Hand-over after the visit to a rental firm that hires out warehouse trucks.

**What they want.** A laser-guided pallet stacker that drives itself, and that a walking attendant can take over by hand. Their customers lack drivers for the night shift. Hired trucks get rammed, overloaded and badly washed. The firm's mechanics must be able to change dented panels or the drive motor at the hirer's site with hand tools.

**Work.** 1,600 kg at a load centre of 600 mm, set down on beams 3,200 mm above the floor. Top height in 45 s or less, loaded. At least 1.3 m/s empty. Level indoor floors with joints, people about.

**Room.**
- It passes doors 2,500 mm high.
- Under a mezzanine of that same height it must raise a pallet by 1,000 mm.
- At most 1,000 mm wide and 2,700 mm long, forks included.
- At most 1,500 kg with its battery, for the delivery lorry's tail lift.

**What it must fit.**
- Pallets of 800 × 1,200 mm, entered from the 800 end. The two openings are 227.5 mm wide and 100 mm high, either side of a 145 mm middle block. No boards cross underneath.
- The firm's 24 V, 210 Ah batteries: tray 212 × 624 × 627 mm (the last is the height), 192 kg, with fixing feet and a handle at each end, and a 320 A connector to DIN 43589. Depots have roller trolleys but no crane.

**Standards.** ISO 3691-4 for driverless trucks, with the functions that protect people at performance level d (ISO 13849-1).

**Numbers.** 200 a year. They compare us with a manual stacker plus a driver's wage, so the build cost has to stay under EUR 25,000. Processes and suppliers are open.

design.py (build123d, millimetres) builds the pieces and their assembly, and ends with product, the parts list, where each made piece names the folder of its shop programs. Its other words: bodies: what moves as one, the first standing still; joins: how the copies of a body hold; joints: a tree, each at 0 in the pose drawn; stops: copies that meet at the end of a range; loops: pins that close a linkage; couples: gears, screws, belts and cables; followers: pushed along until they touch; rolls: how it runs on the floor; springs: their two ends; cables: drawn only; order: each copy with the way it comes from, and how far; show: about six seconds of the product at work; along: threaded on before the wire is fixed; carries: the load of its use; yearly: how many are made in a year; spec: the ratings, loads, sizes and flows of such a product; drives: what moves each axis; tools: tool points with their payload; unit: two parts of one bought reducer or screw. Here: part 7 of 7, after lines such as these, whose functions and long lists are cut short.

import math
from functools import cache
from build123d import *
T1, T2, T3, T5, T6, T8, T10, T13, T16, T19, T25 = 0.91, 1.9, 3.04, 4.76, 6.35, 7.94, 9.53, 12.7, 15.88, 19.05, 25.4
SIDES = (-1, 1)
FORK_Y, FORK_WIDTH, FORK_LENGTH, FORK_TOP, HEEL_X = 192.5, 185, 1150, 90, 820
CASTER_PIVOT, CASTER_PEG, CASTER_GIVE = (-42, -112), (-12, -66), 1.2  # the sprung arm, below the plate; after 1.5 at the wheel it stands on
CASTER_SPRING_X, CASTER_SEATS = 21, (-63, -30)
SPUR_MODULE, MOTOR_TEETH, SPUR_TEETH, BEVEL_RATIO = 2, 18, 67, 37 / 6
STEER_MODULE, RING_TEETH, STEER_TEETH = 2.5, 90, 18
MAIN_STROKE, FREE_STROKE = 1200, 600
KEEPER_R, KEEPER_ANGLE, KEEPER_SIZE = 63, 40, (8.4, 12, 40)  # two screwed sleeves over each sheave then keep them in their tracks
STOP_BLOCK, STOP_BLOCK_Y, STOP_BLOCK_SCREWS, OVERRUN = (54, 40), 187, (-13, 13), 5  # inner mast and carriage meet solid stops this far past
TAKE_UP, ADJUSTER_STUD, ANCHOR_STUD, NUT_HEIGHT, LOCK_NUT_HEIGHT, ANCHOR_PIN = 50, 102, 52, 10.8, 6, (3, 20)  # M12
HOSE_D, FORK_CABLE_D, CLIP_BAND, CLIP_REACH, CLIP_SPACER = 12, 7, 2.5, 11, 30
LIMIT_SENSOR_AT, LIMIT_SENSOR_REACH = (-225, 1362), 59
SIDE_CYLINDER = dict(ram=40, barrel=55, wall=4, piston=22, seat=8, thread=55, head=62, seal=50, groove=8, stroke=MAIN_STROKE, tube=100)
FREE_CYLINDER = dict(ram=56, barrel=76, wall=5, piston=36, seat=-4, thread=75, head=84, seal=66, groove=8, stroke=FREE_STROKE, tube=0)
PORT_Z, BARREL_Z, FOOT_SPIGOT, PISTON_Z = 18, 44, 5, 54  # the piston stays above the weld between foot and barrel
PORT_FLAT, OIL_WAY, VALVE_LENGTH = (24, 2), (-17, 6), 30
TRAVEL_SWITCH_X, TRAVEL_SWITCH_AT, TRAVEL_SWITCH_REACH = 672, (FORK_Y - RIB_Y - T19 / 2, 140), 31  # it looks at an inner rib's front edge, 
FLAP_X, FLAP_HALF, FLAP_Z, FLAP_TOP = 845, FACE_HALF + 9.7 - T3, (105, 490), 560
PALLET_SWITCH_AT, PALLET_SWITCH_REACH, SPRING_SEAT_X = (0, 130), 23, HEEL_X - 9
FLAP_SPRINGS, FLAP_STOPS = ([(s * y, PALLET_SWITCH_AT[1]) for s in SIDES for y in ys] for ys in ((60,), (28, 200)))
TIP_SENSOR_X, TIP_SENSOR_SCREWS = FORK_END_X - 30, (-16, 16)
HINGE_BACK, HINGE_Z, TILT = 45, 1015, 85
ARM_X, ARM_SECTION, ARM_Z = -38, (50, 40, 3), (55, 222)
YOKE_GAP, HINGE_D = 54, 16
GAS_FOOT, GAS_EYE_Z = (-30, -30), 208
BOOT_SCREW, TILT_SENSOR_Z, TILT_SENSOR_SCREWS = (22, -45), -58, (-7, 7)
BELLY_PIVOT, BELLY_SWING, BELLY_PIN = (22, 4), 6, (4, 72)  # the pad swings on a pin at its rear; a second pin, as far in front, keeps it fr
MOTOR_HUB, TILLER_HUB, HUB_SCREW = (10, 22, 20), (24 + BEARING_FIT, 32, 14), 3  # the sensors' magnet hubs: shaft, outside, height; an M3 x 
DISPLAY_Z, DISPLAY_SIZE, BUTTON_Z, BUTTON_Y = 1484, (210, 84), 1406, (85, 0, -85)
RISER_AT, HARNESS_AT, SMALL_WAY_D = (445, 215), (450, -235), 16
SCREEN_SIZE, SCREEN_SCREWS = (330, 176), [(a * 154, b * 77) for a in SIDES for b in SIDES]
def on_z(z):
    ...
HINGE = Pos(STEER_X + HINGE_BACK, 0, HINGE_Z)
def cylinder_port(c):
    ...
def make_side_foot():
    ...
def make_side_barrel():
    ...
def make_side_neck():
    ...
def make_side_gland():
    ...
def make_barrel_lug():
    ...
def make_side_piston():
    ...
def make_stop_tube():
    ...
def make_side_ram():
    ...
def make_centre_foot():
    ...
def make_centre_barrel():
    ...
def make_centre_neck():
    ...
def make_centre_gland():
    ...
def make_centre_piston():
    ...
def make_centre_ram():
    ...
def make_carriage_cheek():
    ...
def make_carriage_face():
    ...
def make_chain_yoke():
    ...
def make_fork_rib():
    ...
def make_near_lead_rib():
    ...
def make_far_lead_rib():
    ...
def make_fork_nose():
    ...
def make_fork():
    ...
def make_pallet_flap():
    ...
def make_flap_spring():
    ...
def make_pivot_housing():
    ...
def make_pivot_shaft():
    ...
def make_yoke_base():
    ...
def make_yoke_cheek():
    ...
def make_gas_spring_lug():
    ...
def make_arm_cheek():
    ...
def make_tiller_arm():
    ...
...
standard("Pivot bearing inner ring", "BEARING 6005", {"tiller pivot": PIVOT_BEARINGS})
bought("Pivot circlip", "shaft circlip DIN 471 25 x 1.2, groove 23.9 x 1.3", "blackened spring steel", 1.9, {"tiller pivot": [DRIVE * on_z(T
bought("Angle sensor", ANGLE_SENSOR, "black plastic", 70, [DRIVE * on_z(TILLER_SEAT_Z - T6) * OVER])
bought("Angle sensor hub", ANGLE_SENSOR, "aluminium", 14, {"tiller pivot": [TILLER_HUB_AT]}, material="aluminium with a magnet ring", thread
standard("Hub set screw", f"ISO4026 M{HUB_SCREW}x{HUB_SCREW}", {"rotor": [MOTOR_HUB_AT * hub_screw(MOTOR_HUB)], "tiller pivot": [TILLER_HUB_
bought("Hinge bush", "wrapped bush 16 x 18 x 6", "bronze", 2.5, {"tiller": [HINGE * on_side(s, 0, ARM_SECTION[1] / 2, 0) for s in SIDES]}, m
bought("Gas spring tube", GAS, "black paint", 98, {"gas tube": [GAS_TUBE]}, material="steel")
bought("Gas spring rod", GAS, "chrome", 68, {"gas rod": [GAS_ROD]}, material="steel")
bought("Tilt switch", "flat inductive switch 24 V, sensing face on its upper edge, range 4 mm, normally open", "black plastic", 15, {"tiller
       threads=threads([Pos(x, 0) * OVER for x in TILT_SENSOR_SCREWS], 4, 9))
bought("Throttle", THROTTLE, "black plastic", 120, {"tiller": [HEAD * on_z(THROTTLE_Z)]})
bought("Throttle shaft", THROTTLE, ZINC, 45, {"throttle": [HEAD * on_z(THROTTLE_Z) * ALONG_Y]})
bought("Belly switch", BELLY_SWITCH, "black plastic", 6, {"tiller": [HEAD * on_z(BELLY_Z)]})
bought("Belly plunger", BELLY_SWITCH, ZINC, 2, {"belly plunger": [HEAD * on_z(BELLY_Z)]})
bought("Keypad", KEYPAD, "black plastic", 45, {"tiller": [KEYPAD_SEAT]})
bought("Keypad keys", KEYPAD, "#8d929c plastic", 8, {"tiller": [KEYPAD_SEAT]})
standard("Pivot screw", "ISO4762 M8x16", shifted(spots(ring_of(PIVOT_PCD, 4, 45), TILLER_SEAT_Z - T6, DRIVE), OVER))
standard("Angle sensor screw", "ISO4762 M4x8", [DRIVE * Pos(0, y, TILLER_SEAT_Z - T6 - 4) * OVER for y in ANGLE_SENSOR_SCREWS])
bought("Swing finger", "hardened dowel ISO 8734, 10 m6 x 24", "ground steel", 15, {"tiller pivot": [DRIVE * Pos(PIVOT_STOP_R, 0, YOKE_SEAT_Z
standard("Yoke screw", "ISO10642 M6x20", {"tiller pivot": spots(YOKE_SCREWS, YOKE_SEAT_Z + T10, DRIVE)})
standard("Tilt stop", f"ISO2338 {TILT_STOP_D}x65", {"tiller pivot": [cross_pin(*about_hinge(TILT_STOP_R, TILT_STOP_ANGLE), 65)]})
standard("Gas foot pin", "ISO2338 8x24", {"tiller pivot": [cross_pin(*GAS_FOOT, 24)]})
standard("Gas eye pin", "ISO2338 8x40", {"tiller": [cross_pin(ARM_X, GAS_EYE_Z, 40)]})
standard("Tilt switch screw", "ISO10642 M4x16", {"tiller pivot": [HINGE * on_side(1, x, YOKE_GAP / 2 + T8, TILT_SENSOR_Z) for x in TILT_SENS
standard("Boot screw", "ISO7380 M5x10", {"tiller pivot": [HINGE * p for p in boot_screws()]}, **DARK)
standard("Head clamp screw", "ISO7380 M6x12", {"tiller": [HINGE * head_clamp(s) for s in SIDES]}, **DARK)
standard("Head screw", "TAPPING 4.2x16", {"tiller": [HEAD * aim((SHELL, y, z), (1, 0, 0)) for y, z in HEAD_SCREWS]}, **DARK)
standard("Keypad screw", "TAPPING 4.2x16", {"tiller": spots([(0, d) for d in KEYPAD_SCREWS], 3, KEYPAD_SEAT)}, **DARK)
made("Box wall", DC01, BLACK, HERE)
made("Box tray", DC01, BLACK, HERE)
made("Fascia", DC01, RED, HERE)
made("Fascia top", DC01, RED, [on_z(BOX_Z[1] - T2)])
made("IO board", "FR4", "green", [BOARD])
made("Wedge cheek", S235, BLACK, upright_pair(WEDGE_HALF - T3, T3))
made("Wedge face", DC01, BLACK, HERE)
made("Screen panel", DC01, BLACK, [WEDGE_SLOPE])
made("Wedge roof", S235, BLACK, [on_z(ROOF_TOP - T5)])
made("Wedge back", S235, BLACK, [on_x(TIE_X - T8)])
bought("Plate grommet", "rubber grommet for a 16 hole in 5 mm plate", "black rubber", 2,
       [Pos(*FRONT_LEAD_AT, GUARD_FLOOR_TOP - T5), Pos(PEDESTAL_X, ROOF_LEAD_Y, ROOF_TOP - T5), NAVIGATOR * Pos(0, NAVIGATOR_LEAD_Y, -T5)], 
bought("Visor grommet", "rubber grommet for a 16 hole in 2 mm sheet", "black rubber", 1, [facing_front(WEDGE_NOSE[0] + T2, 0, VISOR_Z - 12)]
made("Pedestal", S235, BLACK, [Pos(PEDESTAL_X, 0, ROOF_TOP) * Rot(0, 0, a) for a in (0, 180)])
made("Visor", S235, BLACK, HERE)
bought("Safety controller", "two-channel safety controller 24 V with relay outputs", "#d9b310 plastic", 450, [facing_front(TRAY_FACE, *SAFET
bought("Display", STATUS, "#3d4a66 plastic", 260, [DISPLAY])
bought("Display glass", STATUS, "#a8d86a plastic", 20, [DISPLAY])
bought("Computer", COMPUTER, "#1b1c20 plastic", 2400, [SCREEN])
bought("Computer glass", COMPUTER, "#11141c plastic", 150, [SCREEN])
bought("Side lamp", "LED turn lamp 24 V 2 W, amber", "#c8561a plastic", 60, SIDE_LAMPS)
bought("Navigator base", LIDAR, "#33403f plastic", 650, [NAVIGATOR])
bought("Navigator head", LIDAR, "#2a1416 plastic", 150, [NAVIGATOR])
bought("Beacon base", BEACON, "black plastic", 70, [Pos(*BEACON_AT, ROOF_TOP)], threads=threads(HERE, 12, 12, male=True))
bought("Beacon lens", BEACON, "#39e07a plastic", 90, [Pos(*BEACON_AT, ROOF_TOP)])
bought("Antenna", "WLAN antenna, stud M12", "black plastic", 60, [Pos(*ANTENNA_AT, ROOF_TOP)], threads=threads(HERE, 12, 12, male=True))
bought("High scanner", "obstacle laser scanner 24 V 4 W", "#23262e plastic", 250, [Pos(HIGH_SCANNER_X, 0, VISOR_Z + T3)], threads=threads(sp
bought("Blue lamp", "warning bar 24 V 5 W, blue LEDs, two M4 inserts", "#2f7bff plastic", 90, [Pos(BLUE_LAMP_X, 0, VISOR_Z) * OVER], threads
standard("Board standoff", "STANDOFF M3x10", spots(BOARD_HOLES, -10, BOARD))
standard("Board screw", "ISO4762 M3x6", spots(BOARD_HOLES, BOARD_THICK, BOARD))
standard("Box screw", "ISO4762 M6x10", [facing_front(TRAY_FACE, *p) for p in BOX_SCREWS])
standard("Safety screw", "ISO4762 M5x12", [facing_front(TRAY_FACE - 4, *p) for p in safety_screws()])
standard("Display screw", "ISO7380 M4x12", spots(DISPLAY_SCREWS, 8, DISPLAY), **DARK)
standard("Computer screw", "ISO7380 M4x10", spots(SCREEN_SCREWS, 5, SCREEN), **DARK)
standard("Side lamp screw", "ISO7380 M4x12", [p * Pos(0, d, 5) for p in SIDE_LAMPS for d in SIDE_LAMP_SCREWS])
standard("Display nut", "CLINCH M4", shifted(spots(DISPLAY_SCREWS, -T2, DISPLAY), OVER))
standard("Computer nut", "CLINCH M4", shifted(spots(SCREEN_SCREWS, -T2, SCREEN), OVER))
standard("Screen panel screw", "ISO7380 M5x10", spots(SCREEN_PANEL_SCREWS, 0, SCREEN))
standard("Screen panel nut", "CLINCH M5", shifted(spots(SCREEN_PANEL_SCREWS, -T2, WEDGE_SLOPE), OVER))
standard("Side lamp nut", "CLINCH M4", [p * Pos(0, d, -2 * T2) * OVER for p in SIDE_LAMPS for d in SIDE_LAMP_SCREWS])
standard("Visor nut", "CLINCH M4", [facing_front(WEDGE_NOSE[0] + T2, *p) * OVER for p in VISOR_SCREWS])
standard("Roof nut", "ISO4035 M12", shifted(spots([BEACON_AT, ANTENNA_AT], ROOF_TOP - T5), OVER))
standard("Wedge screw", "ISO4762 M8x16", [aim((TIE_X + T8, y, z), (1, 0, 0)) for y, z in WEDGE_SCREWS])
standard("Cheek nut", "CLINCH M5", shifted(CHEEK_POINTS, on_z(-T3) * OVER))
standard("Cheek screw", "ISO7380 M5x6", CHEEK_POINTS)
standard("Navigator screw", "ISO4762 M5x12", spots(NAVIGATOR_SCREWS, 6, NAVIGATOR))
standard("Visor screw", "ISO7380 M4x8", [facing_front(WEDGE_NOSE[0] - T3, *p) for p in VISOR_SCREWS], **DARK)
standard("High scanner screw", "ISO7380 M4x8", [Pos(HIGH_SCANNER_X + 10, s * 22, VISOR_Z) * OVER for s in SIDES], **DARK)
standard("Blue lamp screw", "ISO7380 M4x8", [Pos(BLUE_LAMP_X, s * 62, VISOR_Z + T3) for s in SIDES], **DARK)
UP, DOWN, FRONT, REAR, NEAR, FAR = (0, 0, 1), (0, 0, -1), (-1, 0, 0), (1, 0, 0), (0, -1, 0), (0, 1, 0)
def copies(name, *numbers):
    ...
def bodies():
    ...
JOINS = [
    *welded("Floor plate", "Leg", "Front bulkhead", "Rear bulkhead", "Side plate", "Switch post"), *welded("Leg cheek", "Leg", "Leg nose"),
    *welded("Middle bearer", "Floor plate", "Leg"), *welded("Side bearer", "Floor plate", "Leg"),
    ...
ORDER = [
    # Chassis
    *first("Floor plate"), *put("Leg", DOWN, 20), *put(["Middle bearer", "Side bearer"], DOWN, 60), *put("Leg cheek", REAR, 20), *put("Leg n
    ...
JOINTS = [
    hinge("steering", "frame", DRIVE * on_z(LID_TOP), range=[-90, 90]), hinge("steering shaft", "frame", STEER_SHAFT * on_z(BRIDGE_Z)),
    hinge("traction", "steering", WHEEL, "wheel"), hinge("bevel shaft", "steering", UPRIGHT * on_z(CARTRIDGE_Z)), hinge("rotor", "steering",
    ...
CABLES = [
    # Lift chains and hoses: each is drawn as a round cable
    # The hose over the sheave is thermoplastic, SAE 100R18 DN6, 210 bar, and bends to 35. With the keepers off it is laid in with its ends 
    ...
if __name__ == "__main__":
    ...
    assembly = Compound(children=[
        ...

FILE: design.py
        *placed(anchor_bolt(ADJUSTER_STUD), "Chain adjuster"),  # Chain adjuster
        *hardware("Adjuster nut"),  # Adjuster nut
        *hardware("Adjuster lock nut"),  # Adjuster lock nut
        *placed(spring_pin(*ANCHOR_PIN), "Adjuster pin"),  # Adjuster pin
        *placed(anchor_bolt(ANCHOR_STUD), "Chain anchor"),  # Chain anchor
        *hardware("Anchor nut"),  # Anchor nut
        *hardware("Anchor lock nut"),  # Anchor lock nut
        *placed(spring_pin(*ANCHOR_PIN), "Anchor pin"),  # Anchor pin
        *placed(p_clip(HOSE_D), "Hose clip"),  # Hose clip
        *placed(p_clip(FORK_CABLE_D), "Cable clip"),  # Cable clip
        *placed(ring(6.4, 14, CLIP_SPACER), "Clip spacer"),  # Clip spacer
        *hardware("Clip screw"),  # Clip screw
        *hardware("Clip spacer screw"),  # Clip spacer screw
        *hardware("Chain block screw"),  # Chain block screw
        *hardware("Stop block screw"),  # Stop block screw
        *placed(ring(*KEEPER_SIZE), "Keeper sleeve"),  # Keeper sleeve
        *hardware("Keeper screw"),  # Keeper screw
        *hardware("Mast foot screw"),  # Mast foot screw
        *hardware("Mast bolt"),  # Mast bolt
        *hardware("Mast cover screw"),  # Mast cover screw
        *placed(barrel_sensor(LIMIT_SENSOR_REACH, 20), "Lift limit switch"),  # Lift limit switch
        *placed(barrel_sensor(TRAVEL_SWITCH_REACH, 25), "Travel switch"),  # Travel switch
        *placed(make_height_encoder(), "Height encoder"),  # Height encoder
        *placed(make_wire_eye(), "Wire eye"),  # Wire eye
        *placed(make_manifold(), "Manifold"),  # Manifold
        *hardware("Manifold screw"),  # Manifold screw
        *hardware("Height encoder screw"),  # Height encoder screw
        *placed(make_side_foot(), "Side foot"),  # Side foot
        *placed(make_side_barrel(), "Side barrel"),  # Side barrel
        *placed(make_side_neck(), "Side neck"),  # Side neck
        *placed(make_side_gland(), "Side gland"),  # Side gland
        *placed(make_side_piston(), "Side piston"),  # Side piston
        *placed(make_stop_tube(), "Stop tube"),  # Stop tube
        *placed(make_side_ram(), "Side ram"),  # Side ram
        *placed(gland_o_ring(SIDE_CYLINDER), "Side gland O-ring"),  # Side gland O-ring
        *placed(guide_ring(SIDE_CYLINDER), "Side guide ring"),  # Side guide ring
        *placed(wiper(SIDE_CYLINDER), "Side wiper"),  # Side wiper
        *placed(make_burst_valve(), "Side burst valve"),  # Side burst valve
        *hardware("Side piston screw"),  # Side piston screw
        *hardware("Side ram screw"),  # Side ram screw
        *placed(make_centre_foot(), "Centre foot"),  # Centre foot
        *placed(make_centre_barrel(), "Centre barrel"),  # Centre barrel
        *placed(make_centre_neck(), "Centre neck"),  # Centre neck
        *placed(make_centre_gland(), "Centre gland"),  # Centre gland
        *placed(make_centre_piston(), "Centre piston"),  # Centre piston
        *placed(make_centre_ram(), "Centre ram"),  # Centre ram
        *placed(gland_o_ring(FREE_CYLINDER), "Centre gland O-ring"),  # Centre gland O-ring
        *placed(guide_ring(FREE_CYLINDER), "Centre guide ring"),  # Centre guide ring
        *placed(wiper(FREE_CYLINDER), "Centre wiper"),  # Centre wiper
        *placed(make_burst_valve(), "Centre burst valve"),  # Centre burst valve
        *hardware("Centre piston stud"),  # Centre piston stud
        *hardware("Centre ram screw"),  # Centre ram screw
        *placed(make_barrel_lug(), "Barrel lug"),  # Barrel lug
        *hardware("Barrel screw"),  # Barrel screw
        *hardware("Bleed screw"),  # Bleed screw
        *placed(ring(6, 11, 1), "Bleed seal"),  # Bleed seal
        *placed(u_cup(SIDE_CYLINDER), "Side rod seal"),  # Side rod seal
        *placed(u_cup(FREE_CYLINDER), "Centre piston seal"),  # Centre piston seal
        *placed(make_carriage_cheek(), "Carriage cheek"),  # Carriage cheek
        *placed(make_carriage_face(), "Carriage face"),  # Carriage face
        *placed(make_chain_yoke(), "Chain yoke"),  # Chain yoke
        *placed(make_fork_rib(), "Fork rib"),  # Fork rib
        *placed(make_near_lead_rib(), "Near lead rib"),  # Near lead rib
        *placed(make_far_lead_rib(), "Far lead rib"),  # Far lead rib
        *placed(make_fork(), "Fork"),  # Fork
        *placed(make_fork_nose(), "Fork nose"),  # Fork nose
        *placed(make_pallet_flap(), "Pallet flap"),  # Pallet flap
        *placed(make_flap_spring(), "Flap spring"),  # Flap spring
        *hardware("Spring peg"),  # Spring peg
        *hardware("Flap stop screw"),  # Flap stop screw
        *placed(make_shoulder_screw(), "Flap screw"),  # Flap screw
        *placed(barrel_sensor(PALLET_SWITCH_REACH, 25), "Pallet switch"),  # Pallet switch
        *placed(block_sensor((40, 46, 24), [(0, y) for y in TIP_SENSOR_SCREWS]), "Tip sensor"),  # Tip sensor
        *hardware("Tip sensor screw"),  # Tip sensor screw
        *placed(flanged_unit((36, 56, 26), 72, 5), "Junction box"),  # Junction box
        *hardware("Junction screw"),  # Junction screw
        *placed(make_pivot_housing(), "Pivot housing"),  # Pivot housing
        *placed(make_pivot_shaft(), "Pivot shaft"),  # Pivot shaft
        *placed(make_yoke_base(), "Yoke base"),  # Yoke base
        *placed(make_yoke_cheek(), "Yoke cheek"),  # Yoke cheek
        *placed(make_gas_spring_lug(), "Gas spring lug"),  # Gas spring lug
        *placed(make_hinge_pin(), "Hinge pin"),  # Hinge pin
        *placed(make_tiller_boot(), "Tiller boot"),  # Tiller boot
        *placed(make_arm_cheek(), "Arm cheek"),  # Arm cheek
        *placed(make_tiller_arm(), "Tiller arm"),  # Tiller arm
        *placed(make_arm_pad(), "Arm pad"),  # Arm pad
        *placed(make_head_front(), "Head front"),  # Head front
        *placed(make_head_back(), "Head back"),  # Head back
        *placed(make_butterfly(), "Butterfly"),  # Butterfly
        *placed(make_belly_button(), "Belly button"),  # Belly button
        *placed(make_belly_pin(), "Belly pin"),  # Belly pin
        *placed(make_belly_spring(), "Belly spring"),  # Belly spring
        *placed(outer_ring(25, 47, 12), "Pivot bearing outer ring"),  # Pivot bearing outer ring
        *placed(inner_ring(25, 47, 12), "Pivot bearing inner ring"),  # Pivot bearing inner ring
        *placed(circlip(23.9, 1.2, 3), "Pivot circlip"),  # Pivot circlip
        *placed(ring_sensor(32.1, 44, 16, 56), "Angle sensor"),  # Angle sensor
        *placed(sensor_hub(TILLER_HUB), "Angle sensor hub"),  # Angle sensor hub
        *hardware("Hub set screw"),  # Hub set screw
        *placed(ring(HINGE_D + 0.02, HINGE_D + 2, 6), "Hinge bush"),  # Hinge bush
        *placed(make_gas_spring_tube(), "Gas spring tube"),  # Gas spring tube
        *placed(make_gas_spring_rod(), "Gas spring rod"),  # Gas spring rod
        *placed(block_sensor((24, 24, 12), [(x, 0) for x in TILT_SENSOR_SCREWS]), "Tilt switch"),  # Tilt switch
        *placed(make_throttle(), "Throttle"),  # Throttle
        *placed(make_throttle_shaft(), "Throttle shaft"),  # Throttle shaft
        *placed(make_belly_switch(), "Belly switch"),  # Belly switch
        *placed(make_belly_plunger(), "Belly plunger"),  # Belly plunger
        *placed(make_keypad(), "Keypad"),  # Keypad
        *placed(make_keypad_keys(), "Keypad keys"),  # Keypad keys
        *hardware("Pivot screw"),  # Pivot screw
        *hardware("Angle sensor screw"),  # Angle sensor screw
        *placed(fastener("ISO2338 10x24"), "Swing finger"),  # Swing finger
        *hardware("Yoke screw"),  # Yoke screw
        *hardware("Tilt stop"),  # Tilt stop
        *hardware("Gas foot pin"),  # Gas foot pin
        *hardware("Gas eye pin"),  # Gas eye pin
        *hardware("Tilt switch screw"),  # Tilt switch screw
        *hardware("Boot screw"),  # Boot screw
        *hardware("Head clamp screw"),  # Head clamp screw
        *hardware("Head screw"),  # Head screw
        *hardware("Keypad screw"),  # Keypad screw
        *placed(make_box_wall(), "Box wall"),  # Box wall
        *placed(make_box_tray(), "Box tray"),  # Box tray
        *placed(make_fascia(), "Fascia"),  # Fascia
        *placed(make_fascia_top(), "Fascia top"),  # Fascia top
        *placed(make_io_board(), "IO board"),  # IO board
        *placed(make_wedge_cheek(), "Wedge cheek"),  # Wedge cheek
        *placed(make_wedge_face(), "Wedge face"),  # Wedge face
        *placed(make_screen_panel(), "Screen panel"),  # Screen panel
        *placed(make_wedge_roof(), "Wedge roof"),  # Wedge roof
        *placed(make_wedge_back(), "Wedge back"),  # Wedge back
        *placed(grommet(SMALL_WAY_D, T5, 0.8), "Plate grommet"),  # Plate grommet
        *placed(grommet(SMALL_WAY_D, T2, 1.5), "Visor grommet"),  # Visor grommet
        *placed(make_pedestal(), "Pedestal"),  # Pedestal
        *placed(make_visor(), "Visor"),  # Visor
        *placed(flanged_unit((110, 96, 70), 116, 5), "Safety controller"),  # Safety controller
        *placed(bezel(DISPLAY_SIZE, 8, DISPLAY_BODY, DISPLAY_SCREWS), "Display"),  # Display
        *placed(glass(8, DISPLAY_BODY), "Display glass"),  # Display glass
        *placed(bezel(SCREEN_SIZE, 5, SCREEN_BODY, SCREEN_SCREWS), "Computer"),  # Computer
        *placed(glass(5, SCREEN_BODY), "Computer glass"),  # Computer glass
        *placed(make_side_lamp(), "Side lamp"),  # Side lamp
        *placed(make_navigator_base(), "Navigator base"),  # Navigator base
        *placed(make_navigator_head(), "Navigator head"),  # Navigator head
        *placed(make_beacon_base(), "Beacon base"),  # Beacon base
        *placed(make_beacon_lens(), "Beacon lens"),  # Beacon lens
        *placed(make_antenna(), "Antenna"),  # Antenna
        *placed(make_high_scanner(), "High scanner"),  # High scanner
        *placed(block_sensor((26, 160, 16), [(0, s * 62) for s in SIDES]), "Blue lamp"),  # Blue lamp
        *hardware("Board standoff"),  # Board standoff
        *hardware("Board screw"),  # Board screw
        *hardware("Box screw"),  # Box screw
        *hardware("Safety screw"),  # Safety screw
        *hardware("Display screw"),  # Display screw
        *hardware("Computer screw"),  # Computer screw
        *hardware("Side lamp screw"),  # Side lamp screw
        *hardware("Display nut"),  # Display nut
        *hardware("Computer nut"),  # Computer nut
        *hardware("Screen panel screw"),  # Screen panel screw
        *hardware("Screen panel nut"),  # Screen panel nut
        *hardware("Side lamp nut"),  # Side lamp nut
        *hardware("Visor nut"),  # Visor nut
        *hardware("Roof nut"),  # Roof nut
        *hardware("Wedge screw"),  # Wedge screw
        *hardware("Cheek nut"),  # Cheek nut
        *hardware("Cheek screw"),  # Cheek screw
        *hardware("Navigator screw"),  # Navigator screw
        *hardware("Visor screw"),  # Visor screw
        *hardware("High scanner screw"),  # High scanner screw
        *hardware("Blue lamp screw"),  # Blue lamp screw
    ])

PAYLOAD_KG, LOAD_CENTRE = 1600, 600
product = {
    "name": "Laser-guided pallet stacker",
    "yearly": 200,

    "pieces": PIECES,
    "bodies": bodies(),
    "joins": JOINS,
    "joints": JOINTS,
    "stops": [
        {"joint": "main lift", "at": 0, "between": ["Side piston screw-1", "Side foot-1"]}, {"joint": "main lift", "at": MAIN_STROKE, "between": ["Stop tube-1", "Side gland-1"]},
        {"joint": "free lift", "at": 0, "between": ["Centre piston-1", "Centre foot-1"]}, {"joint": "free lift", "at": FREE_STROKE, "between": ["Centre piston-1", "Centre gland-1"]},
        {"joint": "inner stage", "at": MAIN_STROKE + OVERRUN, "between": ["Stop block-1", "Head web-1"]}, {"joint": "forks", "at": 2 * FREE_STROKE + OVERRUN, "between": ["Carriage cheek-1", "Stop block-3"]},
        {"joint": "belly button", "at": 0, "between": ["Belly button-1", "Belly pin-1"]}, {"joint": "belly button", "at": BELLY_SWING, "between": ["Belly button-1", "Head front-1"]},
        *[{"joint": f"caster arm {k}", "at": CASTER_GIVE, "between": [f"Caster arm-{k}", f"Caster fork-{k}"]} for k in (1, 2)],
        {"joint": "flap", "at": 0, "between": ["Pallet flap-1", "Flap screw-3"]},
        {"joint": "tiller swing", "at": -90, "between": ["Swing finger-1", "Pivot housing-1"]}, {"joint": "tiller swing", "at": 90, "between": ["Swing finger-1", "Pivot housing-1"]},
        {"joint": "tiller tilt", "at": 0, "between": ["Arm cheek-1", "Tilt stop-1"]}, {"joint": "tiller tilt", "at": TILT, "between": ["Arm cheek-1", "Tilt stop-1"]},
    ],
    "loops": [{"between": ["tiller", "gas tube"], "at": list((HINGE * Pos(ARM_X, 0, GAS_EYE_Z)).position), "axis": list(FAR)}],
    "couples": [
        {"follows": "steering shaft", "drive": "steering", "ratio": -RING_TEETH / STEER_TEETH, "between": ["Steering pinion-1", "Ring gear-1"]},
        {"follows": "bevel shaft", "drive": "traction", "ratio": BEVEL_RATIO, "between": ["Bevel pinion-1", "Bevel crown-1"], "unit": True},  # an open pair, bought lapped, that runs in the made case
        {"follows": "rotor", "drive": "bevel shaft", "ratio": -SPUR_TEETH / MOTOR_TEETH, "between": ["Motor pinion-1", "Spur wheel-1"]},
        {"follows": "inner stage", "drive": "main lift", "ratio": 1, "cable": True},  # two leaf chains over the head's sheaves
        {"follows": "forks", "drive": "free lift", "ratio": 2, "cable": True},  # two leaf chains over the crosshead's sheaves
    ],
    "followers": [{"joint": "belly plunger", "between": ["Belly plunger-1", "Belly button-1"], "toward": -1}],
    "rolls": {"along": list(REAR), "driven_by": "traction",
              "wheels": [["traction", "Drive tyre-1"], *[[f"load roller {k}", f"Load roller-{k}"] for k in range(1, 5)], *[[f"caster wheel {k}", f"Caster wheel-{k}"] for k in (1, 2)]]},
    "springs": [{"copy": f"Flap spring-{k + 1}", "from": ["carriage", [SPRING_SEAT_X, y, z]], "to": ["flap", [FLAP_X - T3, y, z]]} for k, (y, z) in enumerate(FLAP_SPRINGS)]
               + [{"copy": f"Caster spring-{k + 1}", **{end: [f"{body} {k + 1}", list((p * Pos(CASTER_SPRING_X, 0, z)).position)] for end, body, z in zip(("to", "from"), ("caster arm", "caster"), CASTER_SEATS)}}
                  for k, p in enumerate(CASTERS)]
               + [{"copy": "Belly spring-1", **{end: [body, list((HEAD * on_z(BELLY_SPRING_Z + z)).position)] for end, body, z in (("from", "tiller", 0), ("to", "belly button", BELLY_SPRING["fitted_length"]))}}]
               + [{"copy": "Gas spring rod-1", "from": ["tiller pivot", list((GAS_ROD * Pos(GAS_LENGTH, 0, 0)).position)], "to": ["tiller", list(GAS_TUBE.position)]}],  # rod and tube together are the gas spring
    "drives": [
        {"joint": "traction", "by": ["Traction motor-1", "Motor rotor-1"], "rated": 130, "peak": 400, "speed": 750, "brake": True},
        {"joint": "steering", "by": ["Steering motor-1", "Steering output-1"], "rated": 255, "peak": 450, "speed": 72},
        {"joint": "main lift", "by": ["Side barrel-1", "Side ram-1"], "rated": 42000, "peak": 45000, "speed": 55, "brake": True},  # two rams of 40 at 170 bar; the brake is the power unit's check valve
        {"joint": "free lift", "by": ["Centre barrel-1", "Centre piston-1"], "rated": 55000, "peak": 61000, "speed": 40, "brake": True},  # a piston of 66, on the same pump and valve
    ],
    "tools": [{"on": "Fork-1", "at": [HEEL_X + LOAD_CENTRE, 0, FORK_TOP], "payload_kg": PAYLOAD_KG}],
    "carries": [{"on": copies("Fork"), "newtons": round(9.81 * PAYLOAD_KG)}],
    # Supply rails
    #   Power, 24 V, 300 A, on 70 mm2: battery > 320 A plug > 300 A main fuse > two 400 A main contactors in series > traction controller (200 A), 200 A fuse > pump start contactor (170 A), 60 A fuse > steering controller (50 A)
    #     The negatives meet at the traction controller. It switches the pump, and holds traction to 80 A while that runs, so the three together stay within 300 A
    #   Key feed: control fuse > key > both motor controllers' key inputs. It keeps their logic alive through a stop and precharges their capacitors; a reset is taken only once they report 22 V
    #   Logic, 24 V, 12.5 A: main fuse > 15 A control fuse > converter, switched by the key > supply trunk > IO board > display, safety controller, computer
    # CAN bus: traction controller > steering controller > safety controller > IO board (a TVS array at each of its four bus plugs) > display, height encoder, computer
    # Drivers and inputs
    #   Traction motor: traction controller, three phases of 25 mm2; its encoder, the horn, the pressure transducer and the handset's socket: that controller's signal plug
    #   Brake, lowering valve and the pump contactor's coil: their plus comes through both channels of the safety relay, and the traction controller switches their minus
    #   Throttle, belly switch (it reverses the drive), lift, lower and horn keys, and the tilt switch (open, it brakes): the same plug, by the tiller's two cables
    #   The pressure transducer weighs the load during the free lift: above 1,600 kg the pump stops. The rating holds to full height; the computer limits speed by load and height, adds the mast's sag to the height it asks, and stops the truck short by the mast's lean
    #   Steering motor and its absolute encoder, the centre switch and the tiller's angle sensor: steering controller
    #   Stop buttons, safety edges, floor scanner, the key's mode contacts, the motor encoder's second output, the reset button and the service socket: safety controller, those in the body by the distributor and the safety trunk
    #     It gets the travel switch by a lead of its own, and while that is open it stops the truck above the speed that is safe at full load and height
    #     It picks the scanner's field by speed, mutes it in manual mode, and restarts only on reset. Its two outputs work the safety relay (ISO 13849-1 category 3, for PL d)
    #     Each of the relay's channels drops one main contactor and one torque-off input of each motor controller, and either lets the brake fall in
    #     The contactors' mirror contacts lie in the feedback loop: if one has welded, the other has cut the power, and there is no restart
    #   Height encoder, lift limit switch, buttons, turn lamps, and by the cable over the sheaves the tip sensors and the pallet switch: IO board
    #   Navigation scanner, high scanner, antenna, beacon and blue lamp: computer
    "cables": CABLES,
    "order": ORDER,
    "show": [
        {"move": {"traction": 400}, "seconds": 1.2},
        {"move": {"free lift": FREE_STROKE}, "seconds": 1.2},
        {"move": {"main lift": MAIN_STROKE}, "seconds": 1.4},
        {"move": {"main lift": 0, "free lift": 100}, "seconds": 1.4},
        {"move": {"traction": 0}, "seconds": 1},
        {"move": {"steering": 70, "tiller tilt": 45, "tiller swing": 40}, "seconds": 1},
    ],
    "spec": {
        "grams": 1200000,
        "volts": 24,
        "flows": [{"of": "hydraulic oil", "bar": 170, "bore": 5, "in": list((seat * cylinder_port(c) * on_z(VALVE_LENGTH - 4)).position), "out": list((seat * Pos(OIL_WAY[0], 0, BARREL_Z)).position)}
                  for seat, c in ((SIDE_SEATS[0], SIDE_CYLINDER), (SIDE_SEATS[1], SIDE_CYLINDER), (CENTRE_SEAT, FREE_CYLINDER))],
    },
}
